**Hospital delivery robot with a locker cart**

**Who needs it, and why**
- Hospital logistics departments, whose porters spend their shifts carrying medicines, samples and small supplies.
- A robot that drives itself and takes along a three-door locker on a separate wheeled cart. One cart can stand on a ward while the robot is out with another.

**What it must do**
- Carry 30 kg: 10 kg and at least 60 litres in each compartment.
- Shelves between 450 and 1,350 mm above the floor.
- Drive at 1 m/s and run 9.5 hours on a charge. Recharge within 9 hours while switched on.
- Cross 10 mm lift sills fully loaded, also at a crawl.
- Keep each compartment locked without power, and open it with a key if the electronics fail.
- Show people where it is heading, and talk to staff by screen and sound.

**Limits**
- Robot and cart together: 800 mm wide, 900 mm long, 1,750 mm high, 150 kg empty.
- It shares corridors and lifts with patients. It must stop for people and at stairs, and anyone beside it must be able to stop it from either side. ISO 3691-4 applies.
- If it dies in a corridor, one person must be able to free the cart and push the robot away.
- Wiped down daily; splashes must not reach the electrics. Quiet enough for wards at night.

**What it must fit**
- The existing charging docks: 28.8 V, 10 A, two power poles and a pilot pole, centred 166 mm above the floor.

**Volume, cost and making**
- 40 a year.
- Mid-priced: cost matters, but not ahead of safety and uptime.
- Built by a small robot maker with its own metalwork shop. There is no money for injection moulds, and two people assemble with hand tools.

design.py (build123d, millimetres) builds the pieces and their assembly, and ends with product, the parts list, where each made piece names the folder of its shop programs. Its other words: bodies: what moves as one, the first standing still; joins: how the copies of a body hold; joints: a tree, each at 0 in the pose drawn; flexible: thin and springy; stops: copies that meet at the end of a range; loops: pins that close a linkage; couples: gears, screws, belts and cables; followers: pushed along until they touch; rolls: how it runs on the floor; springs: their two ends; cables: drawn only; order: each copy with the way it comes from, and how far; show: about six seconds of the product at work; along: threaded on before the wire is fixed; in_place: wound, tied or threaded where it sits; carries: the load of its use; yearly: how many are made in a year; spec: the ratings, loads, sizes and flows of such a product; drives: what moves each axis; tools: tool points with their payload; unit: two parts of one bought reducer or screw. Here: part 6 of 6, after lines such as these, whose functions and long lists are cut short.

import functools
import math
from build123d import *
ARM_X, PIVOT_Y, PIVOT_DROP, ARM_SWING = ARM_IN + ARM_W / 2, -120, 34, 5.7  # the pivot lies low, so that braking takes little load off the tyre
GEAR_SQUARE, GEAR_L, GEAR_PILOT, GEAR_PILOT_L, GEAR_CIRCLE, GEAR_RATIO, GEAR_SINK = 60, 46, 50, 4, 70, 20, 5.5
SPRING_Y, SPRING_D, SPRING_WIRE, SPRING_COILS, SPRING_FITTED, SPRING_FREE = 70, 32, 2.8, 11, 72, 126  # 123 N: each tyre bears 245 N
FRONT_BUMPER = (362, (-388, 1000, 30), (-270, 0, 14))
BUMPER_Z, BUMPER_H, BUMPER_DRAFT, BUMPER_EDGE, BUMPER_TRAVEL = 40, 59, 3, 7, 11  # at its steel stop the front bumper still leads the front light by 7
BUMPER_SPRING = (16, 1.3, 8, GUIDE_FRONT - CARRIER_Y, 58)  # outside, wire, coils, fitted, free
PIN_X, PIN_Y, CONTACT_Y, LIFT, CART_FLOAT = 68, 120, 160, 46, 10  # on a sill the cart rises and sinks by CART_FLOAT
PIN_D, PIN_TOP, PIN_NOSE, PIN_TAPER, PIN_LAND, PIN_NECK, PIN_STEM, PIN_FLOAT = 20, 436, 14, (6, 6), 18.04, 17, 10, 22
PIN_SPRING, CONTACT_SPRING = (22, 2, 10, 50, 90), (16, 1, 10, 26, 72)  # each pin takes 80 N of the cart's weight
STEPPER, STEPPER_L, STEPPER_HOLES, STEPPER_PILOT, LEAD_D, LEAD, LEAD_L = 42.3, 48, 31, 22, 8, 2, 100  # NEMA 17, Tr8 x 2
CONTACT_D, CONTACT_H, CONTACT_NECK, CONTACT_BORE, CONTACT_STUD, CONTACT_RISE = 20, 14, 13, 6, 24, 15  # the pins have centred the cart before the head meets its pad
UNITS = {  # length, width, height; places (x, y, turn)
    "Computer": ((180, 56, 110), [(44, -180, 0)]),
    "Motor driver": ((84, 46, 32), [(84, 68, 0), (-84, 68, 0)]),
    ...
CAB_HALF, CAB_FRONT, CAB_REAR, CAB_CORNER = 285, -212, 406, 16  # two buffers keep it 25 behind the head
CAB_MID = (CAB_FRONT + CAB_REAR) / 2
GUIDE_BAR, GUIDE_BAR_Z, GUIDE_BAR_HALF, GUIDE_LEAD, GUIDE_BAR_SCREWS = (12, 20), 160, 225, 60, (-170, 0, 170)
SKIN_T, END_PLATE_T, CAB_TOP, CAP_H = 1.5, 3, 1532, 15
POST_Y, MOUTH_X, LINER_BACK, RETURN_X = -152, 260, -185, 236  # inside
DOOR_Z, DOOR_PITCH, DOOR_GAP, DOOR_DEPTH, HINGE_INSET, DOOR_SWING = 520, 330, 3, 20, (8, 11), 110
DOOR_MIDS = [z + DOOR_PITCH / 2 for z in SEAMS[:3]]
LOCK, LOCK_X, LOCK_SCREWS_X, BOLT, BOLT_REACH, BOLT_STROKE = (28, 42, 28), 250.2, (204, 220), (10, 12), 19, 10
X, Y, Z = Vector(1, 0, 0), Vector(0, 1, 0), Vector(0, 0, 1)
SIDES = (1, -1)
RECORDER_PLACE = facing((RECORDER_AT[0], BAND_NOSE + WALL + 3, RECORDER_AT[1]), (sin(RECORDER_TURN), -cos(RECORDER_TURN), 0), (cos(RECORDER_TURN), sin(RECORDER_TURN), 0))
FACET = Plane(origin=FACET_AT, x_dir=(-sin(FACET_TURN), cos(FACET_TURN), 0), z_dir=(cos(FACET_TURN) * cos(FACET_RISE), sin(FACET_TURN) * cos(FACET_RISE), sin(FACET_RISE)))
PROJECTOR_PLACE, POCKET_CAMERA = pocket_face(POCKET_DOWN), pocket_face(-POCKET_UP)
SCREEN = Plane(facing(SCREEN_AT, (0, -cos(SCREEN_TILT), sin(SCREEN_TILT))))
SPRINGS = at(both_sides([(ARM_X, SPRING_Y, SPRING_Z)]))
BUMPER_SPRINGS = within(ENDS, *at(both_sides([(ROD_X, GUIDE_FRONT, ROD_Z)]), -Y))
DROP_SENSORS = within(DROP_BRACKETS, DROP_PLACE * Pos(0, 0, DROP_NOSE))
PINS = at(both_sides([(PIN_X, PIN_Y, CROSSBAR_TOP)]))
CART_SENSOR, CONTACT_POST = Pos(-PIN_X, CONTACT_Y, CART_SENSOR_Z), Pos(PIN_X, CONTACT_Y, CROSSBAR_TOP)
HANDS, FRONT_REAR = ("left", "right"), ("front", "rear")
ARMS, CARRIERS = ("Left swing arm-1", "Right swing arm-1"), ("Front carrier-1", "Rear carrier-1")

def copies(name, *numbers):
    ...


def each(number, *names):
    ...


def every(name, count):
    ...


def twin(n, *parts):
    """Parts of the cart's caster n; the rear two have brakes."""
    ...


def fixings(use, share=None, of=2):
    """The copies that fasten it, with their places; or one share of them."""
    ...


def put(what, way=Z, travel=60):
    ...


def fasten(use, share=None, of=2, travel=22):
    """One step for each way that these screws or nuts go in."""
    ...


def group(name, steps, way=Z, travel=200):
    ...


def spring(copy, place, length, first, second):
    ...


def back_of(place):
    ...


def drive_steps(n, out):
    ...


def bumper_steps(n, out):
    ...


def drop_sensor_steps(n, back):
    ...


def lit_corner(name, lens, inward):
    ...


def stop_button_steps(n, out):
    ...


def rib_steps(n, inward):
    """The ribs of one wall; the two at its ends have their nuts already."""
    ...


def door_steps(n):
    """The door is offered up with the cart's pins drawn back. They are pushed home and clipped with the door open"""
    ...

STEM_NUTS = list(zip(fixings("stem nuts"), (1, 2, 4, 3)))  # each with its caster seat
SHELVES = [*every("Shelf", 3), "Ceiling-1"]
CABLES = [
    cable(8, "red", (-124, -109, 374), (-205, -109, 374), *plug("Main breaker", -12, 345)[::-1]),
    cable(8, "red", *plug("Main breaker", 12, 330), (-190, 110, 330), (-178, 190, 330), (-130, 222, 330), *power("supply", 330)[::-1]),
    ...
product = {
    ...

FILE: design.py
    "stops": [
        *[stop for n, hand in enumerate(HANDS, 1) for stop in (
            {"joint": f"{hand} suspension", "at": -ARM_SWING, "between": [ARMS[n - 1], f"Rubber stop-{n}"]},
            {"joint": f"{hand} suspension", "at": ARM_SWING, "between": [ARMS[n - 1], f"Rubber stop-{n + 2}"]},
            {"joint": f"{hand} pin", "at": CART_FLOAT, "between": [f"Pin circlip-{n}", "Crossbar-1"]},
            {"joint": f"{hand} pin", "at": -PIN_FLOAT, "between": [f"Coupling pin-{n}", "Crossbar-1"]})],
        *[stop for n, end in enumerate(FRONT_REAR, 1) for stop in (
            {"joint": f"{end} bumper", "at": 0, "between": [f"Switch flag-{n}", f"Bumper guide-{n}"]},
            {"joint": f"{end} bumper", "at": BUMPER_TRAVEL, "between": [CARRIERS[n - 1], f"Bumper stop-{n}"]})],
        {"joint": "contact", "at": -CART_FLOAT, "between": ["Contact post-1", "Crossbar-1"]}, {"joint": "contact", "at": CONTACT_RISE, "between": ["Pin circlip-3", "Crossbar-1"]},
        *[{"joint": "coupling", "at": end, "between": ["Crossbar-1", "Lift cradle-1"]} for end in (-LIFT, 0)],
        {"joint": "cart", "at": 0, "between": ["Cart buffer-1", "Mast back-1"]},
        *[{"joint": f"door {n}", "at": DOOR_SWING, "between": [f"Door stay-{n}", f"Short pin-{2 * n + 2}"]} for n in (1, 2, 3)],
    ],
    "couples": [
        *[{"follows": f"{hand} rotor", "drive": f"{hand} wheel", "ratio": GEAR_RATIO, "between": each(n, "Motor rotor", "Gearhead output"), "unit": True} for n, hand in enumerate(HANDS, 1)],
        {"follows": "lift screw", "drive": "coupling", "ratio": -360 / LEAD, "between": ["Lift screw-1", "Lift nut-1"], "unit": True},
    ],
    "followers": [{"joint": "contact", "between": ["Contact head-1", "Contact pad-1"], "toward": 1},
                  *[{"joint": f"{hand} pin", "between": [f"Coupling pin-{n}", f"Socket cone-{n}"], "toward": 1} for n, hand in enumerate(HANDS, 1)]],
    "rolls": {"along": [0, -1, 0], "wheels": [*[[f"{hand} wheel", f"Tyre-{n}"] for n, hand in enumerate(HANDS, 1)], *[[f"caster wheel {n}", f"Caster wheel-{n}"] for n in range(1, 5)],
                                             *[[f"cart wheel {n}", *twin(n, "wheels")] for n in range(1, 5)]]},
    "springs": [
        *[spring(f"Suspension spring-{n}", place, SPRING_FITTED, f"{hand} arm", "frame") for n, (hand, place) in enumerate(zip(HANDS, SPRINGS), 1)],
        *[spring(f"Pin spring-{n}", place, PIN_SPRING[3], "crossbar", f"{hand} pin") for n, (hand, place) in enumerate(zip(HANDS, PINS), 1)],
        spring("Contact spring-1", CONTACT_POST, CONTACT_SPRING[3], "crossbar", "contact"),
        *[spring(f"Bumper spring-{k + 1}", place, BUMPER_SPRING[3], "frame", f"{FRONT_REAR[k // 2]} bumper") for k, place in enumerate(BUMPER_SPRINGS)],
    ],
    "drives": [
        # 0.48 N m at 3000 rpm through 20:1 at 90% gives 8.6 N m, and twice that at the drivers' 20 A. 120 rpm is 1 m/s. A 10 mm sill is taken rolling, at 0.25 m/s, or at a crawl with the peak.
        *[{"joint": f"{hand} wheel", "by": each(n, "Drive motor", "Motor rotor"), "rated": 8.6, "peak": 17, "speed": 720, "brake": True} for n, hand in enumerate(HANDS, 1)],
        {"joint": "coupling", "by": ["Lift motor-1", "Lift screw-1"], "rated": 330, "peak": 330, "speed": 10},
        *[{"joint": f"lock {n}", "by": each(n, "Solenoid lock", "Lock bolt"), "rated": 5, "peak": 8, "speed": 100} for n in (1, 2, 3)],
    ],
    "tools": [{"on": "Shelf-2", "at": [(LINER_BACK + MOUTH_X) / 2, CAB_MID, DOOR_MIDS[1]], "payload_kg": 30}],
    "carries": [{"on": [f"Shelf-{n}"], "newtons": 100} for n in (1, 2, 3)],
    # Rails. 25.6 V, 40 A: battery, main breaker (its handle is the robot's main switch), power board (red). The board fuses 24 V 5 A to the converter, 2 A to the safety controller,
    # which feeds scanners and switches, 2 A to the reserve battery, and 2 A to the logic of the three drivers, which so keeps encoders and lift switches alive through a stop.
    # Through the contactor, once 10 ohm have precharged the link: 10 A to each motor driver, 3 A to the lift driver.
    # Charging, 28.8 V 10 A: charging contact, charge board (15 A fuse), battery side of the main breaker. The dock's pilot pole closes a relay in each pole; off the dock both are dead.
    # Reserve battery, 24 V 3 A, out to the mast and back through the third NC of its two stop buttons, then through that of the lower two, to the release switch (red): its key opens both brakes one way, and runs the pins down the other way.
    # Either way its two NC open, and the safety controller keeps the drives off until the key is back and reset is pressed. A pressed stop button closes the brakes in any position.
    # 12 V, 10 A from the converter (orange): computer, display, projector, light board. 5 V, 5 A: motion controller. The light board switches 12 V 1.1 A on to the contact head and
    # the lock board only while both pins are up; until then the head is dead.
    # Each motor driver: phases and Hall sensors (black, 6), brake (black, 4), encoder (grey). Lift driver: stepper (black); each pin up, crossbar down, cart present (grey, 24 V).
    # Safety controller (yellow), 27 of its 36 inputs: on two channels 2 stop buttons, the mast's 2 in series, the release switch, 4 bumper switches and 2 scanners; on one 4 drop sensors, the contactor's feedback,
    # the reset button and the scanners' warning. Each driver sends it its encoder's signal. Out: precharge relay, contactor coil, both channels of torque-off; so a stop button cuts the drives
    # and drops the brakes. The scanners don't see the cart's flanks: while the two wheels differ by more than 0.1 m/s, it holds the cart's corners to 0.3 m/s.
    # Ethernet (white): 2 scanners and the safety controller to the computer.
    # CAN (violet): computer, motion controller and the three drivers on one bus; the two output boards on the motion controller's second, which ends on the light board, so that
    # the cart is only a stub.
    # Computer (black): 4 depth cameras, recorder, eye camera, card reader, display, projector, amplifier with 2 speakers. Light board: 6 LED strips (blue), 3 buttons (grey).
    # Lock board: 3 solenoid locks with their door switches (black), 3 door lamps (green). Nothing has a fan.
    "cables": CABLES,
    "order": [
        put("Chassis tray-1"), *fasten("caster nuts"), *fasten("weight nuts"), put(every("Pivot bracket", 2), Z, 120),
        *[step for n in (1, 2) for step in group(f"bulkhead {n}", [put(f"Bulkhead-{n}"), *fasten("bulkhead nuts", n)], Z, 120)], put(copies("Chassis grommet", 1, 2, 4), Z, 10),
        *[put(each(n, "Caster plate", "Caster fork", "Caster wheel"), -Z, 110) for n in range(1, 5)], *fasten("casters"),
        put(copies("Rubber stop", 1, 2)), *fasten("droop stops"), *drive_steps(1, X), *drive_steps(2, -X), *bumper_steps(1, -Y), *bumper_steps(2, Y),
        put("Front bumper-1", Z, 70), put("Rear bumper-1", Y, 180), put("Tail weight-1", Z, 90), put("Tail weight-2", Z, 90), *fasten("tail weights", travel=35),
        *group("plate", [
            put("Chassis plate-1"), *fasten("foot nuts"), *fasten("strap nuts"), *fasten("seat nuts"), put([*every("Loom grommet", 2), "Chassis grommet-3"], Z, 10),
            put(every("Post", 6)), *fasten("post feet"), put(copies("Spring seat", 3, 4) + every("Stop spacer", 2), -Z, 35), *fasten("bump stops"), put(copies("Rubber stop", 3, 4), -Z, 20),
            *[put(each(n, "Laser scanner", "Scanner cap"), -Z) for n in (1, 2)], *fasten("scanners"), put(every("Skirt", 2), -Z), *fasten("skirts"),
            put(every("Sensor bracket", 4), -Z, 20), *fasten("sensor brackets"), *[step for n, place in enumerate(DROP_SENSORS, 1) for step in drop_sensor_steps(n, back_of(place))]]),
        *fasten("chassis plate"), *fasten("spring seats"),
        put([f"{name}-{n}" for name, (_, places) in UNITS.items() if name != "Main breaker" for n in range(1, len(places) + 1)] + every("Board standoff", 12)), put(["Main breaker-1", "Breaker handle-1"]), *fasten("units"),
        put("DIN rail-1"), *fasten("rail"), put(["Power board-1", "Charge board-1", "Output board-1"]), *fasten("boards"), put(every("Stop bracket", 2)), *fasten("stop brackets"),
        put("Battery tray-1"), put("Battery-1"), *group("strap", [put("Battery strap-1"), put("Battery pad-1", -Z, 160)]), *fasten("battery"),
        *group("mast frame", [put("Mast foot-1"), put(["Left upright-1", "Right upright-1"])], Z, 250), *fasten("mast foot"), put("Safety controller-1", Z, 200), put(every("End clamp", 2), Z, 200),
        *group("front cover", [put("Front cover-1"), put("Depth camera-1", Y), *fasten("cameras", 1, 4), put("Drive recorder-1", back_of(RECORDER_PLACE)), *fasten("recorder")]),
        *group("rear cover", [put("Rear cover-1"), put(["Depth camera-2", "Charging contact-1"], -Y), *fasten("cameras", 2, 4), *fasten("charging contact")]),
        *lit_corner("Left front corner", 1, Y - X), *lit_corner("Right front corner", 2, Y + X),
        *lit_corner("Right rear corner", 3, X - Y), *lit_corner("Left rear corner", 4, -X - Y), put("Side cover-1", X),
        *group("switch cover", [put("Switch cover-1"), put(["Release switch-1", "Release plug-1"], -X, 30), put("Release switch nut-1", X, 20), put("Release switch contacts-1", X, 20)], -X, 80),
        *fasten("covers"), *stop_button_steps(1, X), *stop_button_steps(2, -X),
        *group("front light", [put("Front light-1"), put("Front LED strip-1", Y, 20)], -Y, 80),
        *group("coupling", [
            put("Lift cradle-1"), *fasten("cradle nuts"), put("Grommet-1", Z, 10), put("Crossbar-1", X, 220), put(["Lift motor-1", "Lift screw-1"], -Z, 110), *fasten("lift motor"), put("Lift nut-1"), *fasten("lift nut"),
            put("Lift switch-1", X), put("Lift switch-2", -X), put("Lift switch-3", -Z), *fasten("lift switches", travel=30),
            put([*every("Pin spring", 2), "Contact spring-1"]), *[step for n in (1, 2) for step in group(f"pin {n}", [put(f"Coupling pin-{n}"), put(f"Pin sleeve-{n}", -Z, 80)], Z, 110)],
            put("Contact post-1", Z, 110), put(every("Pin circlip", 3), -Z, 10), put("Contact head-1", Z, 30),
            *group("deck plate", [put("Deck plate-1"), put(every("Bush gasket", 2) + every("Drain barb", 2), -Z, 10), put(every("Pin bush", 2), -Z, 20), *fasten("pin bushes"), put(every("Wiper ring", 2), -Z, 10),
                                  put("Cart sensor-1"), put("Bonded seal-1", Z, 10), *fasten("cart switch", travel=30), put(["Post seal-1", *every("Slot gasket", 2)], Z, 10)], Z, 90),
            *fasten("cradle")], Z, 250),
        *fasten("deck plate"), *fasten("mast brace"), *[{"put": [f"{hand.title()} drain hose-1"], "in_place": "threaded"} for hand in HANDS],
        *group("mast shell", [
            put("Mast shell-1"), put("Shoulder lip-1", -Y, 30), put(each(1, "Speaker rib", "Camera rib", "Sensor pocket"), Y, 130), put([*every("Speaker", 2), "Eye camera-1", "Card reader-1"], Y), *fasten("eye and reader"),
            put("Floor projector-1", back_of(PROJECTOR_PLACE)), *fasten("projector"), put("Depth camera-3", back_of(POCKET_CAMERA), 12), *fasten("cameras", 3, 4)], -Y, 130),
        *fasten("mast ribs"),
        *[step for n, (hand, side) in enumerate(zip(HANDS, SIDES), 3) for step in group(f"{hand} stop box", [put(f"{hand.title()} stop box-1"), *stop_button_steps(n, side * X)], side * X, 80)],
        *fasten("stop boxes", travel=30),
        *group("left shoulder", [put("Left shoulder-1"), put("Button panel-1", FACET.z_dir, 20), put(every("Push button", 4), FACET.z_dir, 25), *fasten("buttons", travel=14)], -Y, 170),
        put("Right shoulder-1", -Y, 170), *fasten("shoulders"),
        *group("deck", [put("Deck-1"), put("Deck light-1", -Z, 20), put("Deck LED strip-1", -Z, 20)], Z, 140), *fasten("deck"),
        *group("mast back", [put("Mast back-1"), put("Mast window-1", -Y, 10)], Y, 40), *fasten("mast back"), put("Face back-1", Y, 40), *fasten("face back"),
        *group("face", [
            put("Face bezel-1"), put("Depth camera-4", Y), *fasten("cameras", 4, 4),
            *group("display", [put("Touch display-1"), put("Display plate-1", -SCREEN.z_dir, 20), *fasten("display")], -SCREEN.z_dir, 90), *fasten("display plate")], -Y, 130),
        *fasten("bezel"),
        *group("cart", [
            put("Side tube-1"), put(every("End tube", 2) + every("Cross beam", 3), -X), put("Side tube-2", -X), put(every("Corner cap", 4)), put(every("Cart leg", 4), -Z), put(every("Side rail", 2), -Z),
            *[step for nut, n in STEM_NUTS for step in group(f"caster seat {n}", [put(f"Caster seat-{n}"), put(nut, Z, 10)], -Z, 170)],
            put("Guide bar-1", -X), put("Guide bar-2", X), *fasten("guide bars"),
            *[{"put": list(fixings("guide bar nuts", n)), "path": [[20 * side, 0, 0], [0, 0, -GUIDE_BAR_Z]]} for n, side in enumerate(SIDES, 1)],
            *[put(twin(n, "stem", "body", "wheels"), -Z, 110) for n in range(1, 5)],
            put(copies("Grommet", 2, 3), Y, 10), *group("sockets", [put("Socket plate-1"), put(every("Socket cone", 2) + copies("Board standoff", 13, 14), Z, 20), put("Contact pad-1", Z, 20), *fasten("contact pad")], -Z, 60), *fasten("socket plate"), *fasten("socket nuts"),
            *group("cabinet", [
                put("Cabinet base-1"), *fasten("base nuts"), *group("liner", [put("Liner-1"), *[put(name, Y, 20) for name in fixings("board standoffs")]], Z, 20), put(SHELVES, X, 470), put(every("Stay plate", 3), -Z, 20), put(every("Door stop", 3), Y, 20), put("Sill-1", X),
                *group("back panel", [put("Back panel-1"), *fasten("back nuts")], -X, 40), put("Cabinet top-1"), put("Sill-2", X), put(every("Door gasket", 6), X), put("Grommet-4", Z, 10),
                put("Output board-2", -Y), *fasten("lock board"), *[put(each(n, "Solenoid lock", "Lock bolt"), -Y) for n in (1, 2, 3)],
                {"put": list(fixings("locks")), "path": [[0, 30, 0], [120, 0, 0]]},
                put(every("Cap block", 4), Z, 20), *fasten("top cap", travel=50),  # the cap is bonded on them last, and comes off with them
                *group("front wall", [put("Front wall-1"), *fasten("post nuts"), put(every("Door lamp", 3), X, 25), *fasten("lamps"), *rib_steps(1, Y), put(every("Cart buffer", 2), -Y, 20), *fasten("buffers")], -Y, 80),
                *group("rear wall", [put("Rear wall-1"), *group("hinge bar", [put("Hinge bar-1"), put(every("Hinge lug", 4), X, 30)], -X, 60), *rib_steps(2, -Y)], Y, 80),
                *fasten("front post"), *fasten("hinge bar"), *fasten("cabinet back"), *fasten("wall ribs"),
                *[step for n in (1, 2, 3) for step in door_steps(n)], put(copies("E-clip", 1, 2, 9, 10), -Y, 12), put("Top cap-1", Z, 20)], Z, 40),
            *fasten("cabinet")], Z, 500),  # in use the robot backs in under it with its pins down
    ],
    "show": [
        {"move": {"roll": 600}, "seconds": 1.6}, {"light": True, "seconds": 0.3}, {"move": {"lock 2": BOLT_STROKE}, "seconds": 0.2}, {"move": {"door 2": 100}, "seconds": 0.9},
        {"move": {"door 2": 0}, "seconds": 0.8}, {"move": {"lock 2": 0}, "seconds": 0.2}, {"move": {"coupling": -LIFT}, "seconds": 0.7}, {"move": {"cart": 560}, "seconds": 1.5},
    ],
    # Electronics and converter take 97 W; brakes, drivers and wheels 63 W more, for 60% of the time. 9.5 hours use 84% of the battery's 1536 Wh.
    "spec": {"size": [2 * FRONT_BUMPER[0], CAB_REAR - FRONT_BUMPER[1][0], CAB_TOP + CAP_H], "grams": 115000, "volts": 25.6, "watts": 135, "run_hours": 9.5},
}
